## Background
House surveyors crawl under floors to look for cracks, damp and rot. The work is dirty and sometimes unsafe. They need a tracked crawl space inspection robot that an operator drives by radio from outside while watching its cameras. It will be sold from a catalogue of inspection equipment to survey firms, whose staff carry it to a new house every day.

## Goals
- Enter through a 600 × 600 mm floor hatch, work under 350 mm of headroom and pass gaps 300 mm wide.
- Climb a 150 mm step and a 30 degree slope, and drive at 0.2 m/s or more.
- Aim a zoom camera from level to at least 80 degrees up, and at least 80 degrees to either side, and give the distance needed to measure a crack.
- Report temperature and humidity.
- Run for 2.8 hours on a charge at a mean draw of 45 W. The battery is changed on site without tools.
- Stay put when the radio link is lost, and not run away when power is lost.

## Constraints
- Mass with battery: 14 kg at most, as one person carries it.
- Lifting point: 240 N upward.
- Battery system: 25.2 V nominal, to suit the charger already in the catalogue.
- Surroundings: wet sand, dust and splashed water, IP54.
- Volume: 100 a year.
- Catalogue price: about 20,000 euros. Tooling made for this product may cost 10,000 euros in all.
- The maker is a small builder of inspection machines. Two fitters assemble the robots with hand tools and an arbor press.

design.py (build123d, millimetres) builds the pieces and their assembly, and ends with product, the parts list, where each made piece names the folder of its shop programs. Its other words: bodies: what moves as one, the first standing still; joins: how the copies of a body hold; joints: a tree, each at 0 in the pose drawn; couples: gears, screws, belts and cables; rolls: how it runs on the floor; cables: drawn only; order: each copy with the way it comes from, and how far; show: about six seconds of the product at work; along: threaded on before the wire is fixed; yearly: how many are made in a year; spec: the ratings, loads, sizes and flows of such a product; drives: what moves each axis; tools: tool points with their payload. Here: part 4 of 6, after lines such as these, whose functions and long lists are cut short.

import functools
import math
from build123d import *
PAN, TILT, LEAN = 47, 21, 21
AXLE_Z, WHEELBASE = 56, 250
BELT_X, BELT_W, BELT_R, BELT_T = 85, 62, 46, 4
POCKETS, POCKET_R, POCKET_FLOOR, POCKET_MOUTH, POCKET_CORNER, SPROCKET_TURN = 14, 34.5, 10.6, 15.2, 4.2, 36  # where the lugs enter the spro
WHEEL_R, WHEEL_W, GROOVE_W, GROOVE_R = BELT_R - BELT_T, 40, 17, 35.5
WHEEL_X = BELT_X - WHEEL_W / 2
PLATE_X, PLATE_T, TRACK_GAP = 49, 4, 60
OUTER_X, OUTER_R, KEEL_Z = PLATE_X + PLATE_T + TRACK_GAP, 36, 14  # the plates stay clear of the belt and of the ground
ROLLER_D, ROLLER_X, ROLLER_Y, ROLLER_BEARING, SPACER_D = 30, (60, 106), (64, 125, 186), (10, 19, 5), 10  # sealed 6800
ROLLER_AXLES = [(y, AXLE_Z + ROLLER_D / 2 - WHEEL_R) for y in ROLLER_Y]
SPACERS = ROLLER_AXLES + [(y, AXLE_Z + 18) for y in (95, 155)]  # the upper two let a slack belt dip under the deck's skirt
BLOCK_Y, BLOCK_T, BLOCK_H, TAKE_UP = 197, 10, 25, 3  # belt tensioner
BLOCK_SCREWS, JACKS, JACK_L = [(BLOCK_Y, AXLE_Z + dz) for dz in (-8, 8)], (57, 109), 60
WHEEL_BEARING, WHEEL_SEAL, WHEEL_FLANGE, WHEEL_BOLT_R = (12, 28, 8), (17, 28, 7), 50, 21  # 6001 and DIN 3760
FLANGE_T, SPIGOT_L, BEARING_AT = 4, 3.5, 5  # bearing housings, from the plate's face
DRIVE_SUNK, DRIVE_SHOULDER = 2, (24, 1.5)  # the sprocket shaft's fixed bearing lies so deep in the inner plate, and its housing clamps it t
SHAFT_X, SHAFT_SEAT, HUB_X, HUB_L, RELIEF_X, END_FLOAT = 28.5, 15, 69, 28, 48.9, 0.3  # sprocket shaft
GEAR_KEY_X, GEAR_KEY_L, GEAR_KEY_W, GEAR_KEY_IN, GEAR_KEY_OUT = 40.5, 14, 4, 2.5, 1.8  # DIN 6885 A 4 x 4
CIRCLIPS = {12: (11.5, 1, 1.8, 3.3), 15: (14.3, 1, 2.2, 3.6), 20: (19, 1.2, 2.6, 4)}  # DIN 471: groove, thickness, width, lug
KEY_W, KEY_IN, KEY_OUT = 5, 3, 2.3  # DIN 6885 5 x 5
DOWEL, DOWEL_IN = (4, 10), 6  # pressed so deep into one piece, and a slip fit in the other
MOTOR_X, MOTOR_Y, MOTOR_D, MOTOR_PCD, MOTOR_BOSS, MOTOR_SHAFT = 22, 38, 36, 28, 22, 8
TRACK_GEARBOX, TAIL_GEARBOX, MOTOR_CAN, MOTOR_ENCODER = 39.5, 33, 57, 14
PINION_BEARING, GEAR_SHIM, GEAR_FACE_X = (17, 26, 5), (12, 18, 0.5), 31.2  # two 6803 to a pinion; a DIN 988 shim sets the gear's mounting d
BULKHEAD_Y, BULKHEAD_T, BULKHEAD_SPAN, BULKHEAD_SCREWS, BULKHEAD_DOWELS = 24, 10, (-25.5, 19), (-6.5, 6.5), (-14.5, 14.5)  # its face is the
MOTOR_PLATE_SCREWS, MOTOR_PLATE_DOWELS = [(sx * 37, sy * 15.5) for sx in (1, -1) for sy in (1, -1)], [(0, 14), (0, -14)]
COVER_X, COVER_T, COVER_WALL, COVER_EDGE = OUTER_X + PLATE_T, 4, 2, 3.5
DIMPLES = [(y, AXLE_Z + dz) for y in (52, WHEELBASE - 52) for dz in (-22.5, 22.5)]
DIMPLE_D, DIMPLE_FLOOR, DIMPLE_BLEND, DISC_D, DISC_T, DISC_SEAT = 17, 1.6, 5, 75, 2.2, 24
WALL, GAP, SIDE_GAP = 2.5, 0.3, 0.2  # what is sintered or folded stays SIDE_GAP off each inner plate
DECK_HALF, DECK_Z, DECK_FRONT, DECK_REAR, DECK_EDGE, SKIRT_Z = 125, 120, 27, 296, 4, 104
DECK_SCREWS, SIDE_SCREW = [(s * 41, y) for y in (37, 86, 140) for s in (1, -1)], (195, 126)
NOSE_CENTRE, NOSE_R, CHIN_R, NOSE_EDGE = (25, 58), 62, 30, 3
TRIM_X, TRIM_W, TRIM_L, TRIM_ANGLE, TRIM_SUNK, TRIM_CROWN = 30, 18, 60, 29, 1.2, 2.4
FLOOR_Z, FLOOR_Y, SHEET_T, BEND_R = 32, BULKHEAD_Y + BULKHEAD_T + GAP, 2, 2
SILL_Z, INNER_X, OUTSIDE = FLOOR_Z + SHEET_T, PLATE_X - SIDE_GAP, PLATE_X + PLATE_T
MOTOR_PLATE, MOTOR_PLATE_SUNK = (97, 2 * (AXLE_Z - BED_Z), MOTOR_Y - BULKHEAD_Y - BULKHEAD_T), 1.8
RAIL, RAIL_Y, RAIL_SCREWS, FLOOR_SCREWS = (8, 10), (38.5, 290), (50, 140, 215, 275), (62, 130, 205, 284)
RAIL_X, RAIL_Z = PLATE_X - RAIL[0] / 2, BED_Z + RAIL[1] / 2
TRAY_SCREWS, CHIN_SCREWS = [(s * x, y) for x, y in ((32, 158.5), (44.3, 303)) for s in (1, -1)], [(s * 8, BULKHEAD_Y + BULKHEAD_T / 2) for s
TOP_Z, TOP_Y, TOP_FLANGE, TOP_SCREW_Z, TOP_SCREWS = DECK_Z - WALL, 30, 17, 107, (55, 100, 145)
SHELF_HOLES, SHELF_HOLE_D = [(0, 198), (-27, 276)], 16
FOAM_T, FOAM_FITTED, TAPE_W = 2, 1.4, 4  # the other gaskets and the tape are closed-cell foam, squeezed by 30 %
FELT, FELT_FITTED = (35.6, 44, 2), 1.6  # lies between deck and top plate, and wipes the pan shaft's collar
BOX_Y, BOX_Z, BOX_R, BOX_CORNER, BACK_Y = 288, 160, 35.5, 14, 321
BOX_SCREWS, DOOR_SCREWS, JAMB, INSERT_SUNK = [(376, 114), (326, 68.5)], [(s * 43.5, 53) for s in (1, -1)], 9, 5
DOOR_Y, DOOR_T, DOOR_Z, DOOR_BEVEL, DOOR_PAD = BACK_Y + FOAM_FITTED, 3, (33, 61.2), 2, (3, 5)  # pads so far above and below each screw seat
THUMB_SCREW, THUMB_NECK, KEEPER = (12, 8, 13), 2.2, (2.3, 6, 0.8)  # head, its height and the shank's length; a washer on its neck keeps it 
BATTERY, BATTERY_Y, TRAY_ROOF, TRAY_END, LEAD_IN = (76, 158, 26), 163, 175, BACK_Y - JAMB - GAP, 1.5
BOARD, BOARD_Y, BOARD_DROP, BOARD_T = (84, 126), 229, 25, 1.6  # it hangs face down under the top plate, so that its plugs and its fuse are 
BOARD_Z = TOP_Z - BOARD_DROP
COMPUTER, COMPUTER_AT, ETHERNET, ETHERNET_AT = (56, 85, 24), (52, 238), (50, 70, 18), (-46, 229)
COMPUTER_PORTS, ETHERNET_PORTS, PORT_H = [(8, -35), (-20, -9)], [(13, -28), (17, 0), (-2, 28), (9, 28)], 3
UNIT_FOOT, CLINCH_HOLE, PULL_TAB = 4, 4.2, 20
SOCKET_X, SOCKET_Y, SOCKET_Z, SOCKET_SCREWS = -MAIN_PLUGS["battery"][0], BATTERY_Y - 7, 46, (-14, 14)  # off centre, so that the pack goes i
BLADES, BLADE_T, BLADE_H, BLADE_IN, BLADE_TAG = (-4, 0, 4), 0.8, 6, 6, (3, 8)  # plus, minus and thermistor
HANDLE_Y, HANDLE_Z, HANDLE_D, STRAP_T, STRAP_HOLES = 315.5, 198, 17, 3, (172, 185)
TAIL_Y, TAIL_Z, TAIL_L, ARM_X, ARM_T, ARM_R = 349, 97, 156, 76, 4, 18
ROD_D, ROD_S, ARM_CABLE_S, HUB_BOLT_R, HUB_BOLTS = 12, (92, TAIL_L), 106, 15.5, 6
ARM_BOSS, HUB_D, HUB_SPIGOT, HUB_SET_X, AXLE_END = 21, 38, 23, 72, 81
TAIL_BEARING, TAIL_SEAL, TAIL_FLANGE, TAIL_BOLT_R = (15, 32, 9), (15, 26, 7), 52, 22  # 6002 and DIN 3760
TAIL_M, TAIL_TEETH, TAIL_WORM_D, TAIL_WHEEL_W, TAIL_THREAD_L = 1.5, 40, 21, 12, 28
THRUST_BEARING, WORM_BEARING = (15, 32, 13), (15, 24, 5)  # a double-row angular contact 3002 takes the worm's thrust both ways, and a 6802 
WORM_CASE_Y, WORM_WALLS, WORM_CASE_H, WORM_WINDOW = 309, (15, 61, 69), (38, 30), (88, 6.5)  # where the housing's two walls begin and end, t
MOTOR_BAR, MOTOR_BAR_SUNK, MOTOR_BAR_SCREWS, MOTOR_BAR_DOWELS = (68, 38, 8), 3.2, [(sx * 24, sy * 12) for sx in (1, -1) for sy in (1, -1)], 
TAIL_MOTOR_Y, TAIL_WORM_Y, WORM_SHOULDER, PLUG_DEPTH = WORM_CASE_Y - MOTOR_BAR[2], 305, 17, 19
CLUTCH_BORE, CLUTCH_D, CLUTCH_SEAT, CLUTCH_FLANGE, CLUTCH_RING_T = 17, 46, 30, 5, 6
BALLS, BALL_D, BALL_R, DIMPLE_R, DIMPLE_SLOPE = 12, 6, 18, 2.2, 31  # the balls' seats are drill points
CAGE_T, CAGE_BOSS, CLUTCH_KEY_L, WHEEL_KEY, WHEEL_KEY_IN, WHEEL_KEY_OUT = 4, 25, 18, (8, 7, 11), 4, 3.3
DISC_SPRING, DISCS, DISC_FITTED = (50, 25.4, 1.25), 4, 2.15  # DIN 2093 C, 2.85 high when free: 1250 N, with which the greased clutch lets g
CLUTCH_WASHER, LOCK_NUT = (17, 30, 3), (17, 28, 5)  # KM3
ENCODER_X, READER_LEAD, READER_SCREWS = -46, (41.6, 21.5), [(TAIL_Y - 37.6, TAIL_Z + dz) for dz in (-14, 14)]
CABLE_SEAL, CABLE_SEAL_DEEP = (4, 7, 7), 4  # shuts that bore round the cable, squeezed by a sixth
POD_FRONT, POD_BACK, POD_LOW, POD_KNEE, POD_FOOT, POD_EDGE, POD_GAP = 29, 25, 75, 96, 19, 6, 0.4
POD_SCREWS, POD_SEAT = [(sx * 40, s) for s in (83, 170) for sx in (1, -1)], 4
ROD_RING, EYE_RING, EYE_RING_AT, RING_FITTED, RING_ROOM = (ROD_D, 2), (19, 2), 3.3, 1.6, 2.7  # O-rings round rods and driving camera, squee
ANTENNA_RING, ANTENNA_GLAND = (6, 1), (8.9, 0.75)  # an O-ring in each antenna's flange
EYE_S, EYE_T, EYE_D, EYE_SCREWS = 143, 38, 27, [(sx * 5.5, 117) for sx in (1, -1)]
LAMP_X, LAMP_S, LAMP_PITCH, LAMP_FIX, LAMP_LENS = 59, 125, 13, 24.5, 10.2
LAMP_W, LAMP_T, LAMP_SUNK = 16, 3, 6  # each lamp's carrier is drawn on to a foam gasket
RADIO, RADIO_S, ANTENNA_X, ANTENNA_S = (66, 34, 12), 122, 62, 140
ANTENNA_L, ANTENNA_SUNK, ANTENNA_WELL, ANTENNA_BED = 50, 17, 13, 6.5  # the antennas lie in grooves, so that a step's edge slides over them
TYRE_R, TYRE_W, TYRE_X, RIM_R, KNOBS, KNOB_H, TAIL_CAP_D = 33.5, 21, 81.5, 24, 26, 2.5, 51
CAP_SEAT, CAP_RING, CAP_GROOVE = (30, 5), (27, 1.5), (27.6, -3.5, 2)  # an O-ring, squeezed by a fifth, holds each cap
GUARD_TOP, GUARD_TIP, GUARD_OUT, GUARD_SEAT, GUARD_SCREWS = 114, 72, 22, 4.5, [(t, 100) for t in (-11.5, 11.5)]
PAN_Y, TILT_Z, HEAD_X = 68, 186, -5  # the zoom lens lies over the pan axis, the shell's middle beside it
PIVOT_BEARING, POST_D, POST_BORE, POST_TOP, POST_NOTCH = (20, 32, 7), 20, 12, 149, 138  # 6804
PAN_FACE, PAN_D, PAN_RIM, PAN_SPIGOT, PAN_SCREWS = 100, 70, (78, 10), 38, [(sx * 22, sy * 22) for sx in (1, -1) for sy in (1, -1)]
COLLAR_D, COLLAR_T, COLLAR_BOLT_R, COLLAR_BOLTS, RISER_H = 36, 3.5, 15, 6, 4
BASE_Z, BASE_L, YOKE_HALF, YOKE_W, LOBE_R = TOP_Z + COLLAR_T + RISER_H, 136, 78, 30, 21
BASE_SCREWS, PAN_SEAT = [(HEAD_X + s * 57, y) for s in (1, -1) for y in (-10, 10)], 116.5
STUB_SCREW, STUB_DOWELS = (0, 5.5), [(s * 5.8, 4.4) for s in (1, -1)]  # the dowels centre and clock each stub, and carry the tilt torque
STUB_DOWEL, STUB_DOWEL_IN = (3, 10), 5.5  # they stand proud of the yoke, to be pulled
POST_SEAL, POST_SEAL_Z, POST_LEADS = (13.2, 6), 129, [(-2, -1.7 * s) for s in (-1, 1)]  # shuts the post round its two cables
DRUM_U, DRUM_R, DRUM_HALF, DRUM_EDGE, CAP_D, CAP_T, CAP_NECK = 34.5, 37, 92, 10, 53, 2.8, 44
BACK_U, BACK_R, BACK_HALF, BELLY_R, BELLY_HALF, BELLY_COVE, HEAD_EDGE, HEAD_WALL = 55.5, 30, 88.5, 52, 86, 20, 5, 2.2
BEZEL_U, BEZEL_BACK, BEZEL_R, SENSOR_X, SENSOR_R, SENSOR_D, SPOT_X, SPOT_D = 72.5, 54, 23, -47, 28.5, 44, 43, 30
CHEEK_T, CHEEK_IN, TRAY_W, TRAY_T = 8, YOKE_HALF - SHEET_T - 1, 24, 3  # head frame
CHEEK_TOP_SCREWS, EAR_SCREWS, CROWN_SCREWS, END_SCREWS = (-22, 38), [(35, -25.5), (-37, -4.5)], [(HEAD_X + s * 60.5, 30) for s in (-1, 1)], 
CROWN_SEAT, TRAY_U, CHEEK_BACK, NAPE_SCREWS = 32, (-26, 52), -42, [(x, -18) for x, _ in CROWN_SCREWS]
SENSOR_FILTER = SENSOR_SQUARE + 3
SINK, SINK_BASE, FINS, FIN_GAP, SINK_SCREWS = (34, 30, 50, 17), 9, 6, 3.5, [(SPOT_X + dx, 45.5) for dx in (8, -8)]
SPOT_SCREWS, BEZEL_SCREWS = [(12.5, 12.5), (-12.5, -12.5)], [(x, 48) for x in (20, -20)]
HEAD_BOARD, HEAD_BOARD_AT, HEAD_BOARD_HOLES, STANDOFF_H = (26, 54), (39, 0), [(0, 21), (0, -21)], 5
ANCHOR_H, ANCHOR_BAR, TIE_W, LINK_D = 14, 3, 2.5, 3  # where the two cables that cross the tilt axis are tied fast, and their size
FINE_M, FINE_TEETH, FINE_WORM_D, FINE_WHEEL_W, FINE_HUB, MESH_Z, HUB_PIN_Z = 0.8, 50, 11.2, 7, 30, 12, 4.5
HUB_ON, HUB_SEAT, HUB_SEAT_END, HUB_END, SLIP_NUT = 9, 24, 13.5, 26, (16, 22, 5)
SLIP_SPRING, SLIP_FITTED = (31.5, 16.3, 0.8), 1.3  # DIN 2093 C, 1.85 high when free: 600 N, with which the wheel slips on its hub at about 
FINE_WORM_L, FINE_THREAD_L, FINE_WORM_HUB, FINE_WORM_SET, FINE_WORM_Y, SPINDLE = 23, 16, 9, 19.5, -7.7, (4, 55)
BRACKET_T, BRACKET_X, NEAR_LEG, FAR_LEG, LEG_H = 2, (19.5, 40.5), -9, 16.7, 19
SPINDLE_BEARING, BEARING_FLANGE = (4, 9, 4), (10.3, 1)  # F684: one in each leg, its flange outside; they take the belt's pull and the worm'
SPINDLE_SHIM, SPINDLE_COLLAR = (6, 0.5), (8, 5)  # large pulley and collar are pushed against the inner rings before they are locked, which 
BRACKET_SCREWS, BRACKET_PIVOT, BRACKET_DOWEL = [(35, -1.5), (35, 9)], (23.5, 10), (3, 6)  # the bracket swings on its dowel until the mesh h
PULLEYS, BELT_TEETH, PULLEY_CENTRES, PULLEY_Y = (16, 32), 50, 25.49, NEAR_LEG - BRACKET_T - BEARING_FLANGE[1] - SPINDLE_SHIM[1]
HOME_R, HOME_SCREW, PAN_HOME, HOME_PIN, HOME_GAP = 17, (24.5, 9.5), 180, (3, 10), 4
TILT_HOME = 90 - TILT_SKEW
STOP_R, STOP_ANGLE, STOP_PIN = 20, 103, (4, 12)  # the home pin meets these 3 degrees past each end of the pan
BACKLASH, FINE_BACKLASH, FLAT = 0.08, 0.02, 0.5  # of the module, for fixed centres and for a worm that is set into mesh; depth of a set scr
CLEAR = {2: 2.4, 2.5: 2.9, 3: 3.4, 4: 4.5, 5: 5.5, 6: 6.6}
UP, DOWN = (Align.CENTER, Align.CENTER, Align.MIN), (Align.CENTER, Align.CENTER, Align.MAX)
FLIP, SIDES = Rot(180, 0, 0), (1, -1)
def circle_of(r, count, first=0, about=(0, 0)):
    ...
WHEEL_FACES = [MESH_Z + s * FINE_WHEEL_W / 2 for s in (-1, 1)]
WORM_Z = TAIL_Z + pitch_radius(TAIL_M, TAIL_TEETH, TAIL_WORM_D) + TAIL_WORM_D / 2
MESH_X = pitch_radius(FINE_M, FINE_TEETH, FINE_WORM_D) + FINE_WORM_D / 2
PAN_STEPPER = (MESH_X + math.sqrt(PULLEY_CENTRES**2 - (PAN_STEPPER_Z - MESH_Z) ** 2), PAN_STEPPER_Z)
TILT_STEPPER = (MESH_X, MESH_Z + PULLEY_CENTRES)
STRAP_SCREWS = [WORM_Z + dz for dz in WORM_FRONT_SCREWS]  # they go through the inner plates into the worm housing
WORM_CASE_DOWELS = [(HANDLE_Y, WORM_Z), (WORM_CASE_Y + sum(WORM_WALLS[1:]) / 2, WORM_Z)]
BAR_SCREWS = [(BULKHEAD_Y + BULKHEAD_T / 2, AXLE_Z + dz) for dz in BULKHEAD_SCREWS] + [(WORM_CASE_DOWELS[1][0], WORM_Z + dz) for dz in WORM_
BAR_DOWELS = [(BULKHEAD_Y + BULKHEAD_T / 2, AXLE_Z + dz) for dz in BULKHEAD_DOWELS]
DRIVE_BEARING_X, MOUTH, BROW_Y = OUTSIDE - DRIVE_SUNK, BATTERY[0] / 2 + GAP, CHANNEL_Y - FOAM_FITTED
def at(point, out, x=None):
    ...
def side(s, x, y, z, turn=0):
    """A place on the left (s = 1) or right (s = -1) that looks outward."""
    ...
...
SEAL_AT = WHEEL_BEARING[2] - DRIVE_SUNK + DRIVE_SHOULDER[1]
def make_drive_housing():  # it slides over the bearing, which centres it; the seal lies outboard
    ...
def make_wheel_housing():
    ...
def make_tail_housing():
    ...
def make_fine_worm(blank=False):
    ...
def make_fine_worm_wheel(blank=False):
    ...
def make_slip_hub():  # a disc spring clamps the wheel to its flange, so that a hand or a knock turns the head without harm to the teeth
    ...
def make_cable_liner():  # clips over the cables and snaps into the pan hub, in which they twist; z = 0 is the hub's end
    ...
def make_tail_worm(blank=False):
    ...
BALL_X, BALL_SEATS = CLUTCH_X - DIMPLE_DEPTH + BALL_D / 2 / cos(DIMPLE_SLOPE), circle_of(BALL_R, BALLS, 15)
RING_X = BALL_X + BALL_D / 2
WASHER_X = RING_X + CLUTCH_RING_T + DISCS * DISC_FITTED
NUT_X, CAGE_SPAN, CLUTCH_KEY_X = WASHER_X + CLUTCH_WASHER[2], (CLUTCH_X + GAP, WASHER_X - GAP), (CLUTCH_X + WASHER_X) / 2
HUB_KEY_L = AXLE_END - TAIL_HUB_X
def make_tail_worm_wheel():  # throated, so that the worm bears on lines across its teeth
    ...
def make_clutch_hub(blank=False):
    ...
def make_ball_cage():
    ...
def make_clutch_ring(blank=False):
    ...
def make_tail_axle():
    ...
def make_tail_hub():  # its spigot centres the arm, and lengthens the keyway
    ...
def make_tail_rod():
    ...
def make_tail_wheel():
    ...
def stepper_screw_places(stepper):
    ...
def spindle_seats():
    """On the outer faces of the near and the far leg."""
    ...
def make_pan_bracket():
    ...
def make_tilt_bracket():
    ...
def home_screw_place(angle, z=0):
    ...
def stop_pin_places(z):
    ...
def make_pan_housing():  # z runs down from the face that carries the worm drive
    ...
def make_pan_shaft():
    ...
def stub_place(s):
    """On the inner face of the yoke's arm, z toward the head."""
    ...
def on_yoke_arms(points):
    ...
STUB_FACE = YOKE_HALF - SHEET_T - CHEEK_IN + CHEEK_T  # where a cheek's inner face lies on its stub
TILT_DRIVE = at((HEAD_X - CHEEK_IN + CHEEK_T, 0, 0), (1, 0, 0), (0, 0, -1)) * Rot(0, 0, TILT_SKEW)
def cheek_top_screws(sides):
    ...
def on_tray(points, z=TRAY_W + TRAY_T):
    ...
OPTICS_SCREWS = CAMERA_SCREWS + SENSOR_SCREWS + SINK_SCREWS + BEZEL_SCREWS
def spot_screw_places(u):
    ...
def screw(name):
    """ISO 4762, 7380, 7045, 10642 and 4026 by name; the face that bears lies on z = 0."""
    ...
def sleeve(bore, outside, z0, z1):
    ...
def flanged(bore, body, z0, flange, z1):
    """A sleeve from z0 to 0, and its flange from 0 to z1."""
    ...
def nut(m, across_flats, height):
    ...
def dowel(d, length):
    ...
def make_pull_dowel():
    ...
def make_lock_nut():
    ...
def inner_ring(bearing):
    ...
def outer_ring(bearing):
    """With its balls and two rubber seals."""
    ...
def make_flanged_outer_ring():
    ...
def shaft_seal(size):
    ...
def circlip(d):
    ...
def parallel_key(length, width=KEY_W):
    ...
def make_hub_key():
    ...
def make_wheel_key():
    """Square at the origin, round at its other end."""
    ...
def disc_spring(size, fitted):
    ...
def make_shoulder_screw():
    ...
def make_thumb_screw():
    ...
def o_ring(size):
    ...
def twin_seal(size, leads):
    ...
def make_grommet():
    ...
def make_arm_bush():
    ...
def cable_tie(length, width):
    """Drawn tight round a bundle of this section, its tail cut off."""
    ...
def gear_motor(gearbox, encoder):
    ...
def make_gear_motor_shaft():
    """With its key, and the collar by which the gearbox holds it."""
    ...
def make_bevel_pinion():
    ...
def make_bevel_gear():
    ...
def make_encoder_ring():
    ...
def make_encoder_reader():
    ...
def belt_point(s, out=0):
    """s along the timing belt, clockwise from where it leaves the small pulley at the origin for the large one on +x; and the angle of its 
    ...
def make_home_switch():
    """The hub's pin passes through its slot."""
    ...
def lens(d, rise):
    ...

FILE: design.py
def make_sensor_filter():
    with BuildPart() as glass:
        Box(SENSOR_FILTER, SENSOR_FILTER, 1, align=UP)
    return glass.part


def make_spot_lamp():
    """A power LED on a metal-core board, under its collimator."""
    with BuildPart() as lamp:
        Box(32, 32, 1.6, align=UP)
        spin([(0, 1.6), (8, 1.6), (SPOT_D / 2, 13), (SPOT_D / 2, 17.5), (0, 17.5)])
        holes(top(SPOT_SCREWS, 1.6), CLEAR[2], 1.6)
    return lamp.part


def make_driving_camera():
    with BuildPart() as camera:
        bosses([eye_place(1.5)], EYE_RING[0], 27)
        holes([eye_place(1.5)], 14, 2.5)
        block((-9, 9), (WALL - POD_FRONT, WALL + 3 - POD_FRONT), (EYE_SCREWS[0][1] - 4, EYE_S - 4))
        holes([ahead(x, POD_FRONT - WALL, s) for x, s in EYE_SCREWS], 2, 3)
    return camera.part


LAMP_THREADS = top([(0, s * LAMP_FIX) for s in SIDES], 0)


def make_lamp_bar():
    """Three LEDs under one sealed lens; z = 0 is the carrier's front."""
    with BuildPart() as lamp:
        Box(LAMP_W, 2 * LAMP_FIX + 6, LAMP_T, align=DOWN)
        with BuildSketch():
            SlotCenterToCenter(2 * LAMP_PITCH, LAMP_LENS, rotation=90)
        extrude(amount=4.5)
        with Locations(*[Pos(0, k * LAMP_PITCH, 4.5) for k in (-1, 0, 1)]):
            add(lens(8, 1.2))
        holes(LAMP_THREADS, 2, LAMP_T)
    return lamp.part


def make_radio():
    width, height, depth = RADIO
    with BuildPart() as unit:
        Box(width, height, depth, align=UP)
        chamfer(unit.edges().filter_by(Axis.Z), 1.5)
        Box(width + 16, 8, 2, align=UP)
        holes(top([(s * (width / 2 + 4), 0) for s in SIDES], 2), 3.2, 2)
    return unit.part


def make_antenna():
    """On a 1/4-36 bulkhead socket, folded along +x."""
    with BuildPart() as antenna:
        turned(-7, [(6.35, 0), (11, 3), (9.5, 15.5)], 0.4)
        add(sleeve(6.35, ANTENNA_GLAND[0], 0, ANTENNA_GLAND[1]), mode=Mode.SUBTRACT)
        with Locations(at((0, 0, 11.3), (1, 0, 0))):
            Cone(4, 3.2, ANTENNA_L, align=UP)
        fillet(antenna.edges().group_by(Axis.X)[-1], 2.5)
    return antenna.part


def make_battery():
    """Seven 21700 cells in a hard case, with sprung contacts in three slots."""
    z = SOCKET_Z - SILL_Z
    with BuildPart() as pack:
        Box(*BATTERY, align=(Align.CENTER, Align.MIN, Align.MIN))
        fillet(pack.edges().filter_by(Axis.Y), 3)
        chamfer(pack.faces().sort_by(Axis.Y)[0].edges(), LEAD_IN)
        block((-PULL_TAB / 2, PULL_TAB / 2), (BATTERY[1], BATTERY[1] + 0.8), (5, BATTERY[2] - 5))  # its pull tab, folded flat
        for x in BLADES:
            block((SOCKET_X + x - BLADE_T / 2, SOCKET_X + x + BLADE_T / 2), (0, BLADE_IN + 0.5), (z - BLADE_H / 2 - 1, z + BLADE_H / 2 + 1), Mode.SUBTRACT)
    return pack.part


def make_battery_blade():
    with BuildPart() as blade:
        block((-BLADE_T / 2, BLADE_T / 2), (-BLADE_H / 2, BLADE_H / 2), (SOCKET_Y - BATTERY_Y - BLADE_IN, BLADE_TAG[0]))
        block((-BLADE_T / 2, BLADE_T / 2), (-BLADE_H / 2, BLADE_TAG[1]), (BLADE_TAG[0] - 1.5, BLADE_TAG[0] + 1.5))
    return blade.part


def make_battery_socket():
    with BuildPart() as socket:
        block((-10, 10), (-5, 5), (-5, 6))
        block((-17.5, 17.5), (-4, 4), (0, 2))
        holes(top([(x, 0) for x in SOCKET_SCREWS], 2), CLEAR[2], 2)
        with Locations(*[(x, 0) for x in BLADES]):
            add(make_battery_blade(), mode=Mode.SUBTRACT)
    return socket.part


def cased_unit(size, ports):
    """A finned case with a screw pocket at two corners."""
    seats = top(unit_screws(size), UNIT_FOOT)
    with BuildPart() as unit:
        Box(*size, align=UP)
        fillet(unit.edges().filter_by(Axis.Z), 2)
        for k in range(-3, 4):
            block((4.5 * k - 1.3, 4.5 * k + 1.3), (14 - size[1] / 2, size[1] / 2 - 14), (size[2] - 3, size[2]), Mode.SUBTRACT)
        with Locations(*top(ports, size[2] + PORT_H)):
            Box(9, 12, 2 * PORT_H, align=DOWN)
        spotfaces(seats, 8, size[2])
        holes(seats, CLEAR[3], UNIT_FOOT)
    return unit.part


def make_lan_socket():
    """A sealed RJ45 coupler with an M20 x 1.5 barrel, under its cap."""
    with BuildPart() as socket:
        turned(-22, [(18, -12), (20, 0), (27, 3), (24, 11)], 0.6)
        with Locations(Pos(0, 0, 3.5)), PolarLocations(12.3, 18):
            Cylinder(1, 8, align=UP, mode=Mode.SUBTRACT)
    return socket.part


def make_main_switch():
    with BuildPart() as body:
        turned(-30, [(17, -16), (19, 0), (22, 2)])
        holes([Pos(0, 0, 2)], 14.7, 5.1)
        for x in (-4.75, 0, 4.75):
            block((x - 0.25, x + 0.25), (-1.4, 1.4), (-37, -30))
    return body.part


def make_switch_button():
    with BuildPart() as button:
        turned(-0.5, [(14.5, 2.3)], 0.25)
    return button.part


def make_climate_probe():
    with BuildPart() as probe:
        turned(-12, [(12, 0), (15, 2.5), (11, 10)])
        with Locations(Pos(0, 0, 4)), PolarLocations(5.5, 8):
            Box(1.6, 1.4, 4.5, align=UP, mode=Mode.SUBTRACT)
    return probe.part


# ================================================================ where the pieces sit
HERE = Pos(0, 0, 0)
PANNED = Pos(0, PAN_Y, 0) * Rot(0, 0, PAN)
HEAD = PANNED * Pos(0, 0, TILT_Z) * Rot(-TILT, 0, 0)
TAIL = Pos(0, TAIL_Y, TAIL_Z) * Rot(-LEAN, 0, 0)
TAIL_AXLE = TAIL * at((0, 0, 0), (1, 0, 0), (0, 0, -1))
TAIL_WHEEL_TURN = 60  # the clutch's catch in which the worm wheel stands
TAIL_WHEEL = TAIL_AXLE * Rot(0, 0, 180 - TAIL_WHEEL_TURN)
TAIL_WORM = at((0, TAIL_WORM_Y, WORM_Z), (0, 1, 0), (0, 0, -1)) * Rot(0, 0, -TAIL_TEETH * (LEAN + TAIL_WHEEL_TURN))
TAIL_MOTOR, WORM_CASE = (at((0, y, WORM_Z), (0, 1, 0), (1, 0, 0)) for y in (TAIL_MOTOR_Y, WORM_CASE_Y))
BULKHEAD, MOTOR_FACE = ahead(0, -BULKHEAD_Y - BULKHEAD_T, AXLE_Z), ahead(0, -MOTOR_Y, AXLE_Z)
READER = at((ENCODER_X, TAIL_Y, TAIL_Z), (1, 0, 0), (0, -1, 0))
ENCODER = TAIL_AXLE * Pos(0, 0, ENCODER_X)
MAIN_BOARD = Pos(0, BOARD_Y, BOARD_Z) * Rot(0, 180, 0)
HEAD_PCB = HEAD * Pos(HEAD_BOARD_AT[0], -HEAD_BOARD_AT[1], TRAY_W - STANDOFF_H) * FLIP
SOCKET = ahead(SOCKET_X, -SOCKET_Y, SOCKET_Z)
RADIO_PLACE = TAIL * ahead(0, 7 - POD_BACK, RADIO_S)

# the two worm drives: their frames, their steppers' places and their wheels' angles
DRIVES = [at((0, PAN_Y, PAN_FACE), (0, 0, -1), (0, 1, 0)), HEAD * TILT_DRIVE]
STEPPERS, HOMES, WHEEL_TURNS = [PAN_STEPPER, TILT_STEPPER], [PAN_HOME, TILT_HOME], [PAN_HOME - PAN, TILT_HOME + TILT]
FINE_WHEELS = [drive * Rot(0, 0, a) for drive, a in zip(DRIVES, WHEEL_TURNS)]
FINE_WORMS = [drive * at((MESH_X, FINE_WORM_Y, MESH_Z), (0, 1, 0), (-1, 0, 0)) * Rot(0, 0, -FINE_TEETH * a) for drive, a in zip(DRIVES, WHEEL_TURNS)]
BELTS = [drive * at((x, PULLEY_Y, z), (0, -1, 0), (MESH_X - x, 0, MESH_Z - z)) for drive, (x, z) in zip(DRIVES, STEPPERS)]
SMALL_PULLEYS = [p * Rot(0, 0, belt_point(2 * BELT_TEETH - 7)[1] + 360 / PULLEYS[0] * teeth) for p, teeth in zip(BELTS, (4, -4))]
LARGE_PULLEYS = [p * Pos(PULLEY_CENTRES, 0, 0) * Rot(0, 0, belt_point(43)[1] + 360 / PULLEYS[1] * teeth) for p, teeth in zip(BELTS, (-8, 8))]
SPINDLE_FACES = [drive * p * Pos(0, 0, BEARING_FLANGE[1]) for drive in DRIVES for p in spindle_seats()]  # of the bearings
SPINDLE_COLLARS = [drive * at((MESH_X, FAR_LEG + BRACKET_T + BEARING_FLANGE[1] + SPINDLE_SHIM[1], MESH_Z), (0, 1, 0), (0, 0, 1)) for drive in DRIVES]


def driving_axle(s):
    return side(s, 0, 0, AXLE_Z, SPROCKET_TURN)


def idle_axle(s):
    return side(s, 0, WHEELBASE, AXLE_Z)


def flank_place(s, x):
    return at((s * x, WHEELBASE / 2, AXLE_Z), (s, 0, 0), (0, s, 0))


def belt_place(s):
    return side(1, s * BELT_X, WHEELBASE / 2, AXLE_Z)


def cap_place(s):
    return arm_place(s, TYRE_X + TYRE_W, TAIL_L)


def wheel_housings(s):
    return [side(s, PLATE_X + PLATE_T, 0, AXLE_Z), side(s, OUTER_X, 0, AXLE_Z) * FLIP]


def tail_housing(s):
    return side(s, PLATE_X + PLATE_T, TAIL_Y, TAIL_Z, 90)


def track_motor(s):
    return at((s * MOTOR_X, MOTOR_Y, AXLE_Z), (0, -1, 0), (-1, 0, 0))


def pinion_place(s):
    return at((s * MOTOR_X, 0, AXLE_Z), (0, 1, 0), (s, 0, 0))


def arm_place(s, x, along=0):
    return TAIL * at((s * x, 0, along), (s, 0, 0), (0, 0, 1))


def tail_hub(s):
    return arm_place(s, 0) * Rot(0, 0, 180)


def motor_screws(motor, seat):
    return [motor * p for p in top(circle_of(MOTOR_PCD / 2, 4, 45), seat)]


def on(frame, places):
    return [frame * p for p in places]


def lifted(places, height):
    return [p * Pos(0, 0, height) for p in places]


def both_sides(x, points):
    return [side(s, x, y, z) for s in SIDES for y, z in points]


def sunk(places):
    """Dowels, pressed into these faces."""
    return lifted(places, -DOWEL_IN)


WHEEL_BEARINGS = [p * Pos(0, 0, z) for s in SIDES for p, z in zip(wheel_housings(s), (-DRIVE_SUNK, BEARING_AT))]
PINION_BEARINGS = [pinion_place(s) * Pos(0, 0, BULKHEAD_Y + k * PINION_BEARING[2]) for s in SIDES for k in (0, 1)]
ROLLER_BEARINGS = [p * Pos(0, 0, x) for p in both_sides(0, ROLLER_AXLES) for x in (ROLLER_X[0], ROLLER_X[1] - ROLLER_BEARING[2])]
IDLER_BEARINGS = [idle_axle(s) * Pos(0, 0, x) for s in SIDES for x in (WHEEL_X, WHEEL_X + WHEEL_W - WHEEL_BEARING[2])]
TAIL_BEARINGS = [tail_housing(s) * Pos(0, 0, BEARING_AT) for s in SIDES]

PAN_BEARINGS = top([(0, PAN_Y)], PAN_SEAT - PIVOT_BEARING[2]) + top([(0, PAN_Y)], PAN_FACE)
TILT_BEARINGS = [PANNED * stub_place(s) * Pos(0, 0, STUB_FACE - PIVOT_BEARING[2]) for s in SIDES]
STUB_PINS = lifted(on(PANNED, on_yoke_arms(STUB_DOWELS)), -SHEET_T - STUB_DOWEL_IN)
BULKHEAD_PINS, HOUSING_PINS = (sunk(both_sides(PLATE_X, points)) for points in (BAR_DOWELS, WORM_CASE_DOWELS))

# each kind of screw: its standard, and its places. Screws, set screws and nuts in metal threads get a medium threadlocker;
# the inner frame screws get a high-strength one, so that the spacers stay on the inner plates when the outer ones are undone
SCREWS = {
    "Housing screw": ("ISO7380 M4x8", [h * p for s in SIDES for h, r in (*zip(wheel_housings(s), [WHEEL_BOLT_R] * 2), (tail_housing(s), TAIL_BOLT_R)) for p in top(circle_of(r, 3), FLANGE_T)]),
    "Inner frame screw": ("ISO10642 M4x12", [p * FLIP for p in both_sides(PLATE_X, SPACERS + BLOCK_SCREWS)]),
    "Outer frame screw": ("ISO10642 M4x12", both_sides(OUTER_X + PLATE_T, SPACERS + BLOCK_SCREWS)),
    "Bar screw": ("ISO10642 M4x12", both_sides(OUTSIDE, BAR_SCREWS)),
    "Rail screw": ("ISO10642 M3x10", both_sides(OUTSIDE, [(y, RAIL_Z) for y in RAIL_SCREWS])),
    "Floor screw": ("ISO7380 M3x8", floor_screw_places()),
    "Battery tray screw": ("ISO7380 M3x8", under(TRAY_SCREWS, FLOOR_Z)),
    "Top plate screw": ("ISO10642 M3x8", both_sides(OUTSIDE, [(y, TOP_SCREW_Z) for y in TOP_SCREWS])),
    "Rear cover screw": ("ISO10642 M3x8", both_sides(OUTSIDE, BOX_SCREWS)),
    "Jack screw": (f"ISO4762 M4x{JACK_L}", [ahead(s * x, JACK_L + WHEEL_BEARING[0] / 2 - WHEELBASE, AXLE_Z) for s in SIDES for x in JACKS]),
    "Idler screw": ("ISO7380 M5x12", both_sides(OUTER_X + PLATE_T + 1, [(WHEELBASE, AXLE_Z)])),
    "Track motor screw": ("ISO7380 M3x8", [p for s in SIDES for p in motor_screws(track_motor(s), MOTOR_PLATE[2] - MOTOR_PLATE_SUNK)]),
    "Motor plate screw": ("ISO4762 M3x12", on(MOTOR_FACE, under(MOTOR_PLATE_SCREWS, 0))),
    "Tail motor screw": ("ISO4762 M3x10", motor_screws(TAIL_MOTOR, MOTOR_BAR[2] - MOTOR_BAR_SUNK)),
    "Motor bar screw": ("ISO4762 M4x16", on(TAIL_MOTOR, under(MOTOR_BAR_SCREWS, 0))),
    "Encoder set screw": ("ISO4026 M4x6", [ENCODER * radial(TAIL_BEARING[0] / 2 + 6, 14, a) for a in (0, 90)]),
    "Reader screw": ("ISO4762 M3x14", [side(1, ENCODER_X + 6.8, y, z) for y, z in READER_SCREWS]),
    "Hub set screw": ("ISO4026 M4x8", [tail_hub(s) * radial(TAIL_BEARING[0] / 2 - KEY_IN + KEY_W + 8, HUB_SET_X) for s in SIDES]),
    "Hub screw": ("ISO4762 M3x10", [arm_place(s, ARM_X) * p for s in SIDES for p in top(circle_of(HUB_BOLT_R, HUB_BOLTS, 30), ARM_T)]),
    "Rod screw": ("ISO7380 M6x12", [arm_place(s, ARM_X + ARM_T, ROD_S[0]) for s in SIDES]),
    "Guard screw": ("ISO4762 M3x8", [arm_place(s, ARM_X + ARM_T) * Pos(along, t, GUARD_SEAT) for s in SIDES for t, along in GUARD_SCREWS]),
    "Tail shell screw": ("ISO4762 M3x20", on(TAIL, pod_screw_places(POD_SEAT))),
    "Driving camera screw": ("ISO7045 M2x5", [TAIL * ahead(x, POD_FRONT, s) for x, s in EYE_SCREWS]),
    "Lamp screw": ("ISO7045 M2x10", on(TAIL, lamp_screw_places(0))),
    "Radio screw": ("ISO7380 M3x6", on(TAIL, radio_screw_places(9))),
    "Socket screw": ("ISO7045 M2x6", socket_screw_places(SOCKET_Y - 2)),
    "Main board screw": ("ISO7045 M3x6", [p * FLIP for p in board_places(BOARD_Z - BOARD_T)]),
    "Shelf screw": ("ISO4762 M3x8", top(SHELF_SCREWS, TOP_Z + UNIT_FOOT)),
    "Pan housing screw": ("ISO7045 M3x8", top([(x, PAN_Y + y) for x, y in PAN_SCREWS], TOP_Z)),
    "Bracket screw": ("ISO7380 M3x6", [p for drive in DRIVES for p in on(drive, top(BRACKET_SCREWS, BRACKET_T))]),
    "Stepper screw": ("ISO7045 M2x4", [p for drive, stepper in zip(DRIVES, STEPPERS) for p in on(drive, stepper_screw_places(stepper))]),
    "Spindle set screw": ("ISO4026 M2.5x3", [p * radial(SPINDLE[0] / 2 + 3, SPINDLE_COLLAR[1] / 2) for p in SPINDLE_COLLARS]),
    "Home switch screw": ("ISO7380 M3x6", [drive * home_screw_place(a, 2) for drive, a in zip(DRIVES, HOMES)]),
    "Slip hub set screw": ("ISO4026 M5x5", [p * radial(POST_D / 2 - FLAT + 5, HUB_PIN_Z, -90) for p in FINE_WHEELS]),
    "Worm set screw": ("ISO4026 M3x3", [p * radial(SPINDLE[0] / 2 + 3, FINE_WORM_SET) for p in FINE_WORMS]),
    "Pulley set screw": ("ISO4026 M3x4", [p * radial(SPINDLE[0] / 2 + 4, 3) for pair in zip(SMALL_PULLEYS, LARGE_PULLEYS) for p in pair]),
    "Collar screw": ("ISO10642 M3x12", on(PANNED, top(circle_of(COLLAR_BOLT_R, COLLAR_BOLTS), BASE_Z + 2 * SHEET_T))),
    "Base screw": ("ISO7045 M2x4", on(PANNED, top(BASE_SCREWS, BASE_Z + 2 * SHEET_T))),
    "Stub screw": ("ISO7380 M4x10", on(PANNED, on_yoke_arms([STUB_SCREW]))),
    "Cheek screw": ("ISO10642 M3x8", on(HEAD, top(cheek_top_screws(SIDES), TRAY_W + TRAY_T))),
    "Optics screw": ("ISO10642 M3x8", on(HEAD, on_tray(OPTICS_SCREWS))),
    "Spot screw": ("ISO7045 M2x5", on(HEAD, spot_screw_places(SINK[2] + 1.6))),
    "Head board screw": ("ISO7045 M3x20", on(HEAD_PCB, top(HEAD_BOARD_HOLES, BOARD_T + ANCHOR_H))),
    "Belly screw": ("ISO10642 M3x12", on(HEAD, ear_places())),
    "Bezel screw": ("ISO7045 M2x6", on(HEAD, chin_places(DRUM_R - 0.6))),
    "Nape screw": ("ISO10642 M3x6", on(HEAD, on_tray(NAPE_SCREWS, BACK_R))),
    "Head shell screw": ("ISO4762 M3x8", on(HEAD, on_tray(END_SCREWS, 4) + on_tray(CROWN_SCREWS, CROWN_SEAT))),
    "Cover screw": ("ISO7045 M4x6", both_sides(COVER_X + DIMPLE_FLOOR, DIMPLES)),
    "Chin screw": ("ISO7380 M3x8", under(CHIN_SCREWS, NOSE_CENTRE[1] - CHIN_R)),
    "Deck screw": ("ISO7380 M3x8", top(DECK_SCREWS, DECK_Z) + both_sides(DECK_HALF, [SIDE_SCREW])),
    "Strap screw": ("ISO7380 M4x16", both_sides(OUTSIDE + STRAP_T, [(HANDLE_Y, z) for z in STRAP_SCREWS])),
    "Handle screw": ("ISO4762 M5x12", both_sides(OUTSIDE + STRAP_T, [(HANDLE_Y, HANDLE_Z)])),
}

# heat-set inserts: the piece that takes them, their thread and their places
INSERTS = {
    "Nose lug insert": ("Nose-1", 3, top(DECK_SCREWS[:2], TOP_Z - SHEET_T)),
    "Rear cover insert": ("Rear cover-1", 3, both_sides(INNER_X, BOX_SCREWS) + door_screw_places(BACK_Y - INSERT_SUNK)),
    "Battery tray insert": ("Battery tray-1", 3, tray_insert_places()),
    "Socket insert": ("Battery tray-1", 2, socket_screw_places(SOCKET_Y)),
    "Head shell insert": ("Head lower shell-1", 3, on(HEAD, on_tray(END_SCREWS, 0))),
    "Belly insert": ("Head belly cover-1", 3, on(HEAD, ear_places(CHEEK_T))),
    "Bezel lug insert": ("Head bezel-1", 3, on(HEAD, on_tray(BEZEL_SCREWS, TRAY_W))),
    "Bezel chin insert": ("Head bezel-1", 2, on(HEAD, chin_places(DRUM_R - HEAD_WALL - 0.2))),
    "Tail shell insert": ("Tail front shell-1", 3, on(TAIL, pod_screw_places(TONGUE_Y))),
    "Radio insert": ("Tail rear shell-1", 3, on(TAIL, radio_screw_places(7))),
}


def screws(kind):
    standard, places = SCREWS[kind]
    return on_places(screw(standard), places)


def inserts(kind):
    _, m, places = INSERTS[kind]
    return on_places(sleeve(m, m + 1, -4, 0), places)


def on_places(part, places):
    return [p * part for p in places]


if __name__ == "__main__":
    clinch_nut = flanged(3, CLINCH_HOLE, -0.9, 6.3, 1.5)
    wheel_inner, wheel_outer = inner_ring(WHEEL_BEARING), outer_ring(WHEEL_BEARING)
    pivot_inner, pivot_outer = inner_ring(PIVOT_BEARING), outer_ring(PIVOT_BEARING)
    motor_shaft, pin = make_gear_motor_shaft(), dowel(*DOWEL)
    assembly = Compound(children=[
        HERE * make_left_inner_plate(),  # Left inner plate-1
        HERE * make_right_inner_plate(),  # Right inner plate-1
        HERE * make_floor(),  # Floor-1
        Pos(0, 0, SILL_Z) * make_floor_gasket(),  # Floor gasket-1
        *on_places(make_floor_rail(), [at((s * RAIL_X, 0, RAIL_Z), (0, 1, 0), (1, 0, 0)) for s in SIDES]),  # Floor rail
        HERE * make_top_plate(),  # Top plate-1
        *on_places(clinch_nut, top_nut_places()),  # Top plate nut
        *on_places(sleeve(3, CLINCH_HOLE, 0, BOARD_DROP), [p * FLIP for p in board_places(TOP_Z)]),  # Board standoff
        Pos(0, 0, TOP_Z) * make_shelf_gasket(),  # Shelf gasket-1
        HERE * make_left_top_sealant(),  # Left top sealant-1
        HERE * make_right_top_sealant(),  # Right top sealant-1
        Pos(0, PAN_Y, TOP_Z) * sleeve(*FELT[:2], 0, FELT[2]),  # Felt ring-1
        *on_places(make_grommet(), top(SHELF_HOLES, TOP_Z)),  # Grommet
        Pos(*SHELF_HOLES[1], TOP_Z + 2) * cable_tie(10.4, 10.4),  # Tail cable tie-1
        BULKHEAD * make_bulkhead(),  # Bulkhead-1
        MOTOR_FACE * make_motor_plate(),  # Motor plate-1
        *on_places(pin, BULKHEAD_PINS),  # Bulkhead dowel
        *on_places(pin, sunk(on(BULKHEAD, under(MOTOR_PLATE_DOWELS, 0)) + on(WORM_CASE, under(MOTOR_BAR_DOWELS, 0)))),  # Motor dowel
        *on_places(outer_ring(PINION_BEARING), PINION_BEARINGS),  # Pinion bearing outer ring
        *on_places(inner_ring(PINION_BEARING), PINION_BEARINGS),  # Pinion bearing inner ring
        HERE * make_deck(),  # Deck-1
        HERE * make_nose(),  # Nose-1
        *on_places(make_nose_gasket(), nose_gasket_places()),  # Nose gasket
        ahead(0, -BROW_Y - FOAM_T) * make_brow_gasket(),  # Brow gasket-1
        *on_places(make_nose_insert(), [trim_place(s * TRIM_X) for s in SIDES]),  # Nose insert
        HERE * make_rear_cover(),  # Rear cover-1
        *on_places(make_case_sealant(), case_seam_places()),  # Case sealant
        HERE * make_case_tape(),  # Case tape-1
        HERE * make_battery_door(),  # Battery door-1
        ahead(0, -DOOR_Y) * make_door_gasket(),  # Door gasket-1
        *on_places(make_thumb_screw(), door_screw_places(DOOR_Y + DOOR_T)),  # Door screw
        *on_places(sleeve(*KEEPER[:2], -KEEPER[2], 0), door_screw_places(DOOR_Y)),  # Door screw keeper
        *on_places(make_handle_strap(), [at((s * OUTSIDE, HANDLE_Y, 0), (s, 0, 0), (0, s, 0)) for s in SIDES]),  # Handle strap
        side(1, 0, HANDLE_Y, HANDLE_Z) * make_handle_bar(),  # Handle bar-1
        side(1, OUTER_X, 0, AXLE_Z) * make_left_outer_plate(),  # Left outer plate-1
        side(-1, OUTER_X, 0, AXLE_Z) * make_right_outer_plate(),  # Right outer plate-1
        *on_places(make_plate_spacer(), both_sides(OUTSIDE, SPACERS)),  # Plate spacer
        *on_places(make_roller(), both_sides(0, ROLLER_AXLES)),  # Roller
        *on_places(outer_ring(ROLLER_BEARING), ROLLER_BEARINGS),  # Roller bearing outer ring
        *on_places(inner_ring(ROLLER_BEARING), ROLLER_BEARINGS),  # Roller bearing inner ring
        *on_places(make_slide_rail(), [p for s in SIDES for p in (flank_place(s, OUTSIDE), flank_place(s, OUTER_X) * Rot(0, 180, 0))]),  # Slide rail
        *on_places(make_tension_block(), [ahead(s * (OUTSIDE + TRACK_GAP / 2), -BLOCK_Y - BLOCK_T / 2, AXLE_Z) for s in SIDES]),  # Tension block
        *on_places(make_drive_housing(), [wheel_housings(s)[0] for s in SIDES]),  # Drive housing
        *on_places(make_wheel_housing(), [wheel_housings(s)[1] for s in SIDES]),  # Wheel housing
        *on_places(shaft_seal(WHEEL_SEAL), [wheel_housings(s)[0] * Pos(0, 0, SEAL_AT) for s in SIDES]),  # Wheel seal
        *on_places(wheel_outer, WHEEL_BEARINGS),  # Wheel bearing outer ring
        *on_places(wheel_inner, WHEEL_BEARINGS),  # Wheel bearing inner ring
        *on_places(make_sprocket_shaft(), [driving_axle(s) for s in SIDES]),  # Sprocket shaft
        *on_places(parallel_key(20), [driving_axle(s) * radial(SHAFT_SEAT / 2 - KEY_IN, HUB_X + HUB_L / 2) for s in SIDES]),  # Sprocket key
        *on_places(make_sprocket(), [driving_axle(s) for s in SIDES]),  # Sprocket
        *on_places(circlip(SHAFT_SEAT), [driving_axle(s) * Pos(0, 0, HUB_X + HUB_L) for s in SIDES]),  # Sprocket circlip
        *on_places(parallel_key(GEAR_KEY_L, GEAR_KEY_W), [driving_axle(s) * radial(WHEEL_BEARING[0] / 2 - GEAR_KEY_IN, GEAR_KEY_X) for s in SIDES]),  # Gear key
        *on_places(make_bevel_gear(), [driving_axle(s) * Pos(0, 0, MOTOR_X) for s in SIDES]),  # Bevel gear
        *on_places(sleeve(GEAR_SHIM[0] + 0.1, GEAR_SHIM[1], -GEAR_SHIM[2], 0), [driving_axle(s) * Pos(0, 0, DRIVE_BEARING_X) for s in SIDES]),  # Gear shim
        *on_places(circlip(WHEEL_BEARING[0]), [driving_axle(s) * Pos(0, 0, GEAR_FACE_X - CIRCLIPS[WHEEL_BEARING[0]][1]) for s in SIDES]),  # Gear circlip
        *on_places(make_bevel_pinion(), [pinion_place(s) for s in SIDES]),  # Bevel pinion
        *on_places(gear_motor(TRACK_GEARBOX, MOTOR_ENCODER), [track_motor(s) for s in SIDES]),  # Track motor
        *on_places(motor_shaft, [pinion_place(s) * Pos(0, 0, MOTOR_Y) * FLIP for s in SIDES]),  # Track motor shaft
        *on_places(make_idler_axle(), [idle_axle(s) for s in SIDES]),  # Idler axle
        *on_places(make_idler(), [idle_axle(s) for s in SIDES]),  # Idler
        *on_places(wheel_outer, IDLER_BEARINGS),  # Idler bearing outer ring
        *on_places(wheel_inner, IDLER_BEARINGS),  # Idler bearing inner ring
        *on_places(circlip(WHEEL_BEARING[0]), [idle_axle(s) * Pos(0, 0, x) for s in SIDES for x in (WHEEL_X - 1, WHEEL_X + WHEEL_W)]),  # Idler circlip
        *on_places(sleeve(5.3, 10, 0, 1), both_sides(OUTER_X + PLATE_T, [(WHEELBASE, AXLE_Z)])),  # Idler washer
        *on_places(make_track_belt(), [belt_place(s) for s in SIDES]),  # Track belt
        *on_places(make_track_cord(), [belt_place(s) for s in SIDES]),  # Track cord
        *on_places(make_track_cover(), [flank_place(s, COVER_X) for s in SIDES]),  # Track cover
        *on_places(make_side_panel(), [flank_place(s, COVER_X) for s in SIDES]),  # Side panel
        *on_places(make_hub_disc(), both_sides(COVER_X + COVER_T, [(0, AXLE_Z), (WHEELBASE, AXLE_Z)])),  # Hub disc
        TAIL_MOTOR * make_motor_bar(),  # Motor bar-1
        TAIL_MOTOR * gear_motor(TAIL_GEARBOX, 0),  # Tail motor-1
        TAIL_WORM * Pos(0, 0, TAIL_MOTOR_Y - TAIL_WORM_Y) * motor_shaft,  # Tail motor shaft-1
        TAIL_WORM * make_tail_worm(),  # Tail worm-1
        WORM_CASE * make_worm_housing(),  # Worm housing-1
        *on_places(make_pull_dowel(), HOUSING_PINS),  # Housing dowel
        WORM_CASE * outer_ring(THRUST_BEARING),  # Thrust bearing outer ring-1
        WORM_CASE * inner_ring(THRUST_BEARING),  # Thrust bearing inner ring-1
        TAIL_WORM * Pos(0, 0, WORM_CASE_Y - TAIL_WORM_Y - CIRCLIPS[THRUST_BEARING[0]][1]) * circlip(THRUST_BEARING[0]),  # Worm circlip-1
        WORM_CASE * Pos(0, 0, WORM_WALLS[1]) * outer_ring(WORM_BEARING),  # Worm bearing outer ring-1
        WORM_CASE * Pos(0, 0, WORM_WALLS[1]) * inner_ring(WORM_BEARING),  # Worm bearing inner ring-1
        *on_places(make_tail_housing(), [tail_housing(s) for s in SIDES]),  # Tail housing
        *on_places(shaft_seal(TAIL_SEAL), [tail_housing(s) * Pos(0, 0, TAIL_SEAL[2] - SPIGOT_L) * FLIP for s in SIDES]),  # Tail seal
        *on_places(outer_ring(TAIL_BEARING), TAIL_BEARINGS),  # Tail bearing outer ring
        *on_places(inner_ring(TAIL_BEARING), TAIL_BEARINGS),  # Tail bearing inner ring
        TAIL_AXLE * make_tail_axle(),  # Tail axle-1
        *on_places(sleeve(*CABLE_SEAL[:2], 0, CABLE_SEAL[2]), [TAIL_AXLE * Pos(0, 0, CABLE_SEAL_DEEP - AXLE_END), TAIL * POD_INLET * Pos(0, 0, -INLET_L)]),  # Cable seal
        TAIL_WHEEL * make_tail_worm_wheel(),  # Tail worm wheel-1
        TAIL_WHEEL * make_clutch_hub(),  # Clutch hub-1

        TAIL_WHEEL * radial(CLUTCH_SEAT / 2 - WHEEL_KEY_IN, -TAIL_WHEEL_W / 2) * make_wheel_key(),  # Worm wheel key-1
        TAIL_AXLE * make_ball_cage(),  # Ball cage-1
        *on_places(Sphere(BALL_D / 2), on(TAIL_AXLE, top(BALL_SEATS, BALL_X))),  # Clutch ball
        TAIL_AXLE * radial(CLUTCH_BORE / 2 - KEY_IN, CLUTCH_KEY_X) * parallel_key(CLUTCH_KEY_L),  # Clutch key-1
        TAIL_AXLE * make_clutch_ring(),  # Clutch ring-1
        *on_places(disc_spring(DISC_SPRING, DISC_FITTED), [TAIL_AXLE * Pos(0, 0, RING_X + CLUTCH_RING_T + (k + 1 - k % 2) * DISC_FITTED) * Rot(180 * (1 - k % 2), 0, 0) for k in range(DISCS)]),  # Disc spring
        TAIL_AXLE * Pos(0, 0, WASHER_X) * sleeve(*CLUTCH_WASHER[:2], 0, CLUTCH_WASHER[2]),  # Clutch washer-1
        *on_places(make_lock_nut(), [TAIL_AXLE * Pos(0, 0, NUT_X + k * LOCK_NUT[2]) for k in (0, 1)]),  # Clutch nut
        ENCODER * make_encoder_ring(),  # Encoder ring-1
        READER * make_encoder_reader(),  # Encoder reader-1
        *on_places(sleeve(3.2, 6, 0, PLATE_X + ENCODER_X), [side(1, -PLATE_X, y, z) for y, z in READER_SCREWS]),  # Reader spacer
        *on_places(make_hub_key(), [tail_hub(s) * radial(TAIL_BEARING[0] / 2 - KEY_IN, AXLE_END - HUB_KEY_L / 2) for s in SIDES]),  # Hub key
        *on_places(make_tail_hub(), [tail_hub(s) for s in SIDES]),  # Tail hub
        *on_places(make_tail_arm(), [arm_place(s, ARM_X) for s in SIDES]),  # Tail arm
        *on_places(make_tail_rod(), [arm_place(1, -ARM_X, along) for along in ROD_S]),  # Tail rod
        arm_place(1, ARM_X + ARM_T) * make_wheel_guard(),  # Wheel guard-1
        arm_place(-1, ARM_X + ARM_T, ARM_CABLE_S) * make_arm_bush(),  # Arm bush-1
        arm_place(-1, ARM_X + ARM_T) * make_cable_guard(),  # Cable guard-1
        *on_places(make_shoulder_screw(), [arm_place(s, ARM_X + ARM_T, TAIL_L) for s in SIDES]),  # Stub axle
        *on_places(make_tail_wheel(), [arm_place(s, 0, TAIL_L) for s in SIDES]),  # Tail wheel
        *on_places(make_tail_tyre(), [arm_place(s, TYRE_X + TYRE_W / 2, TAIL_L) for s in SIDES]),  # Tail tyre
        *on_places(make_tail_cap(), [cap_place(s) for s in SIDES]),  # Tail cap
        *on_places(o_ring(CAP_RING), [cap_place(s) * Pos(0, 0, CAP_GROOVE[1] + CAP_GROOVE[2] / 2) for s in SIDES]),  # Cap ring
        TAIL * make_tail_front_shell(),  # Tail front shell-1
        TAIL * make_tail_rear_shell(),  # Tail rear shell-1
        TAIL * make_pod_gasket(),  # Pod gasket-1
        *on_places(o_ring(ROD_RING), on(TAIL, lifted(rod_mouths(), POD_GAP - RING_ROOM / 2))),  # Rod ring
        TAIL * eye_place(EYE_RING_AT + RING_ROOM / 2) * o_ring(EYE_RING),  # Eye ring-1
        TAIL * make_driving_camera(),  # Driving camera-1
        TAIL * eye_place(4) * lens(14, 1.8),  # Driving camera lens-1
        *on_places(make_lamp_bar(), on(TAIL, lamp_places(LAMP_SUNK))),  # Driving lamp
        *on_places(make_lamp_gasket(), on(TAIL, lamp_places(LAMP_SUNK))),  # Lamp gasket
        RADIO_PLACE * make_radio(),  # Radio-1
        *on_places(make_antenna(), on(TAIL, antenna_places())),  # Antenna
        *on_places(nut(6.35, 7.9, 1.8), on(TAIL, lifted(antenna_places(), -WALL - 1.8))),  # Antenna nut
        *on_places(o_ring(ANTENNA_RING), on(TAIL, lifted(antenna_places(), ANTENNA_GLAND[1] / 2))),  # Antenna ring
        HERE * make_battery_tray(),  # Battery tray-1
        SOCKET * make_battery_socket(),  # Battery socket-1
        *on_places(make_battery_blade(), [SOCKET * Pos(x, 0, 0) for x in BLADES]),  # Battery contact
        Pos(0, BATTERY_Y, SILL_Z) * make_battery(),  # Battery-1
        MAIN_BOARD * make_main_board(),  # Main board-1
        Pos(*COMPUTER_AT, TOP_Z) * cased_unit(COMPUTER, COMPUTER_PORTS),  # Computer-1
        Pos(*ETHERNET_AT, TOP_Z) * cased_unit(ETHERNET, ETHERNET_PORTS),  # Ethernet switch-1
        fitting_places()[0] * make_lan_socket(),  # LAN socket-1
        fitting_places()[1] * make_main_switch(),  # Main switch-1
        fitting_places()[1] * make_switch_button(),  # Main switch button-1
        fitting_places()[2] * make_climate_probe(),  # Climate probe-1
        fitting_places()[0] * Pos(0, 0, -WALL - 3) * nut(20, 24, 3),  # LAN nut-1
        fitting_places()[1] * Pos(0, 0, -WALL - 3) * nut(19, 22, 3),  # Switch nut-1
        fitting_places()[2] * Pos(0, 0, -WALL - 2.8) * nut(12, 15, 2.8),  # Probe nut-1
        DRIVES[0] * make_pan_housing(),  # Pan housing-1
        *on_places(dowel(*STOP_PIN), on(DRIVES[0], stop_pin_places(-STOP_PIN[1] / 2))),  # Stop pin
        *on_places(pivot_outer, PAN_BEARINGS),  # Pan bearing outer ring
        *on_places(pivot_inner, PAN_BEARINGS),  # Pan bearing inner ring
        PANNED * make_pan_shaft(),  # Pan shaft-1
        PANNED * Pos(0, 0, POST_SEAL_Z) * twin_seal(POST_SEAL, POST_LEADS),  # Post seal-1
        DRIVES[0] * make_pan_bracket(),  # Pan bracket-1
        DRIVES[1] * make_tilt_bracket(),  # Tilt bracket-1
        *on_places(dowel(*BRACKET_DOWEL), [drive * Pos(*BRACKET_PIVOT, BRACKET_T - BRACKET_DOWEL[1]) for drive in DRIVES]),  # Bracket dowel
        *on_places(make_fine_worm_wheel(), FINE_WHEELS),  # Fine worm wheel
        *on_places(make_slip_hub(), FINE_WHEELS),  # Slip hub
        FINE_WHEELS[0] * Pos(0, 0, HUB_END) * make_cable_liner(),  # Cable liner-1
        *on_places(disc_spring(SLIP_SPRING, SLIP_FITTED), lifted(FINE_WHEELS, WHEEL_FACES[1])),  # Slip spring
        *on_places(nut(*SLIP_NUT), lifted(FINE_WHEELS, WHEEL_FACES[1] + SLIP_FITTED)),  # Slip nut
        *on_places(dowel(*HOME_PIN), [p * radial(POST_D / 2 + 0.5, HUB_PIN_Z) for p in FINE_WHEELS]),  # Home pin
        *on_places(make_home_switch(), [drive * Rot(0, 0, a) for drive, a in zip(DRIVES, HOMES)]),  # Home switch
        *on_places(make_fine_worm(), FINE_WORMS),  # Fine worm
        *on_places(dowel(*SPINDLE), lifted(SPINDLE_COLLARS, SPINDLE_COLLAR[1] + 1 - SPINDLE[1])),  # Worm spindle
        *on_places(make_flanged_outer_ring(), lifted(SPINDLE_FACES, -SPINDLE_BEARING[2])),  # Spindle bearing outer ring
        *on_places(inner_ring(SPINDLE_BEARING), lifted(SPINDLE_FACES, -SPINDLE_BEARING[2])),  # Spindle bearing inner ring
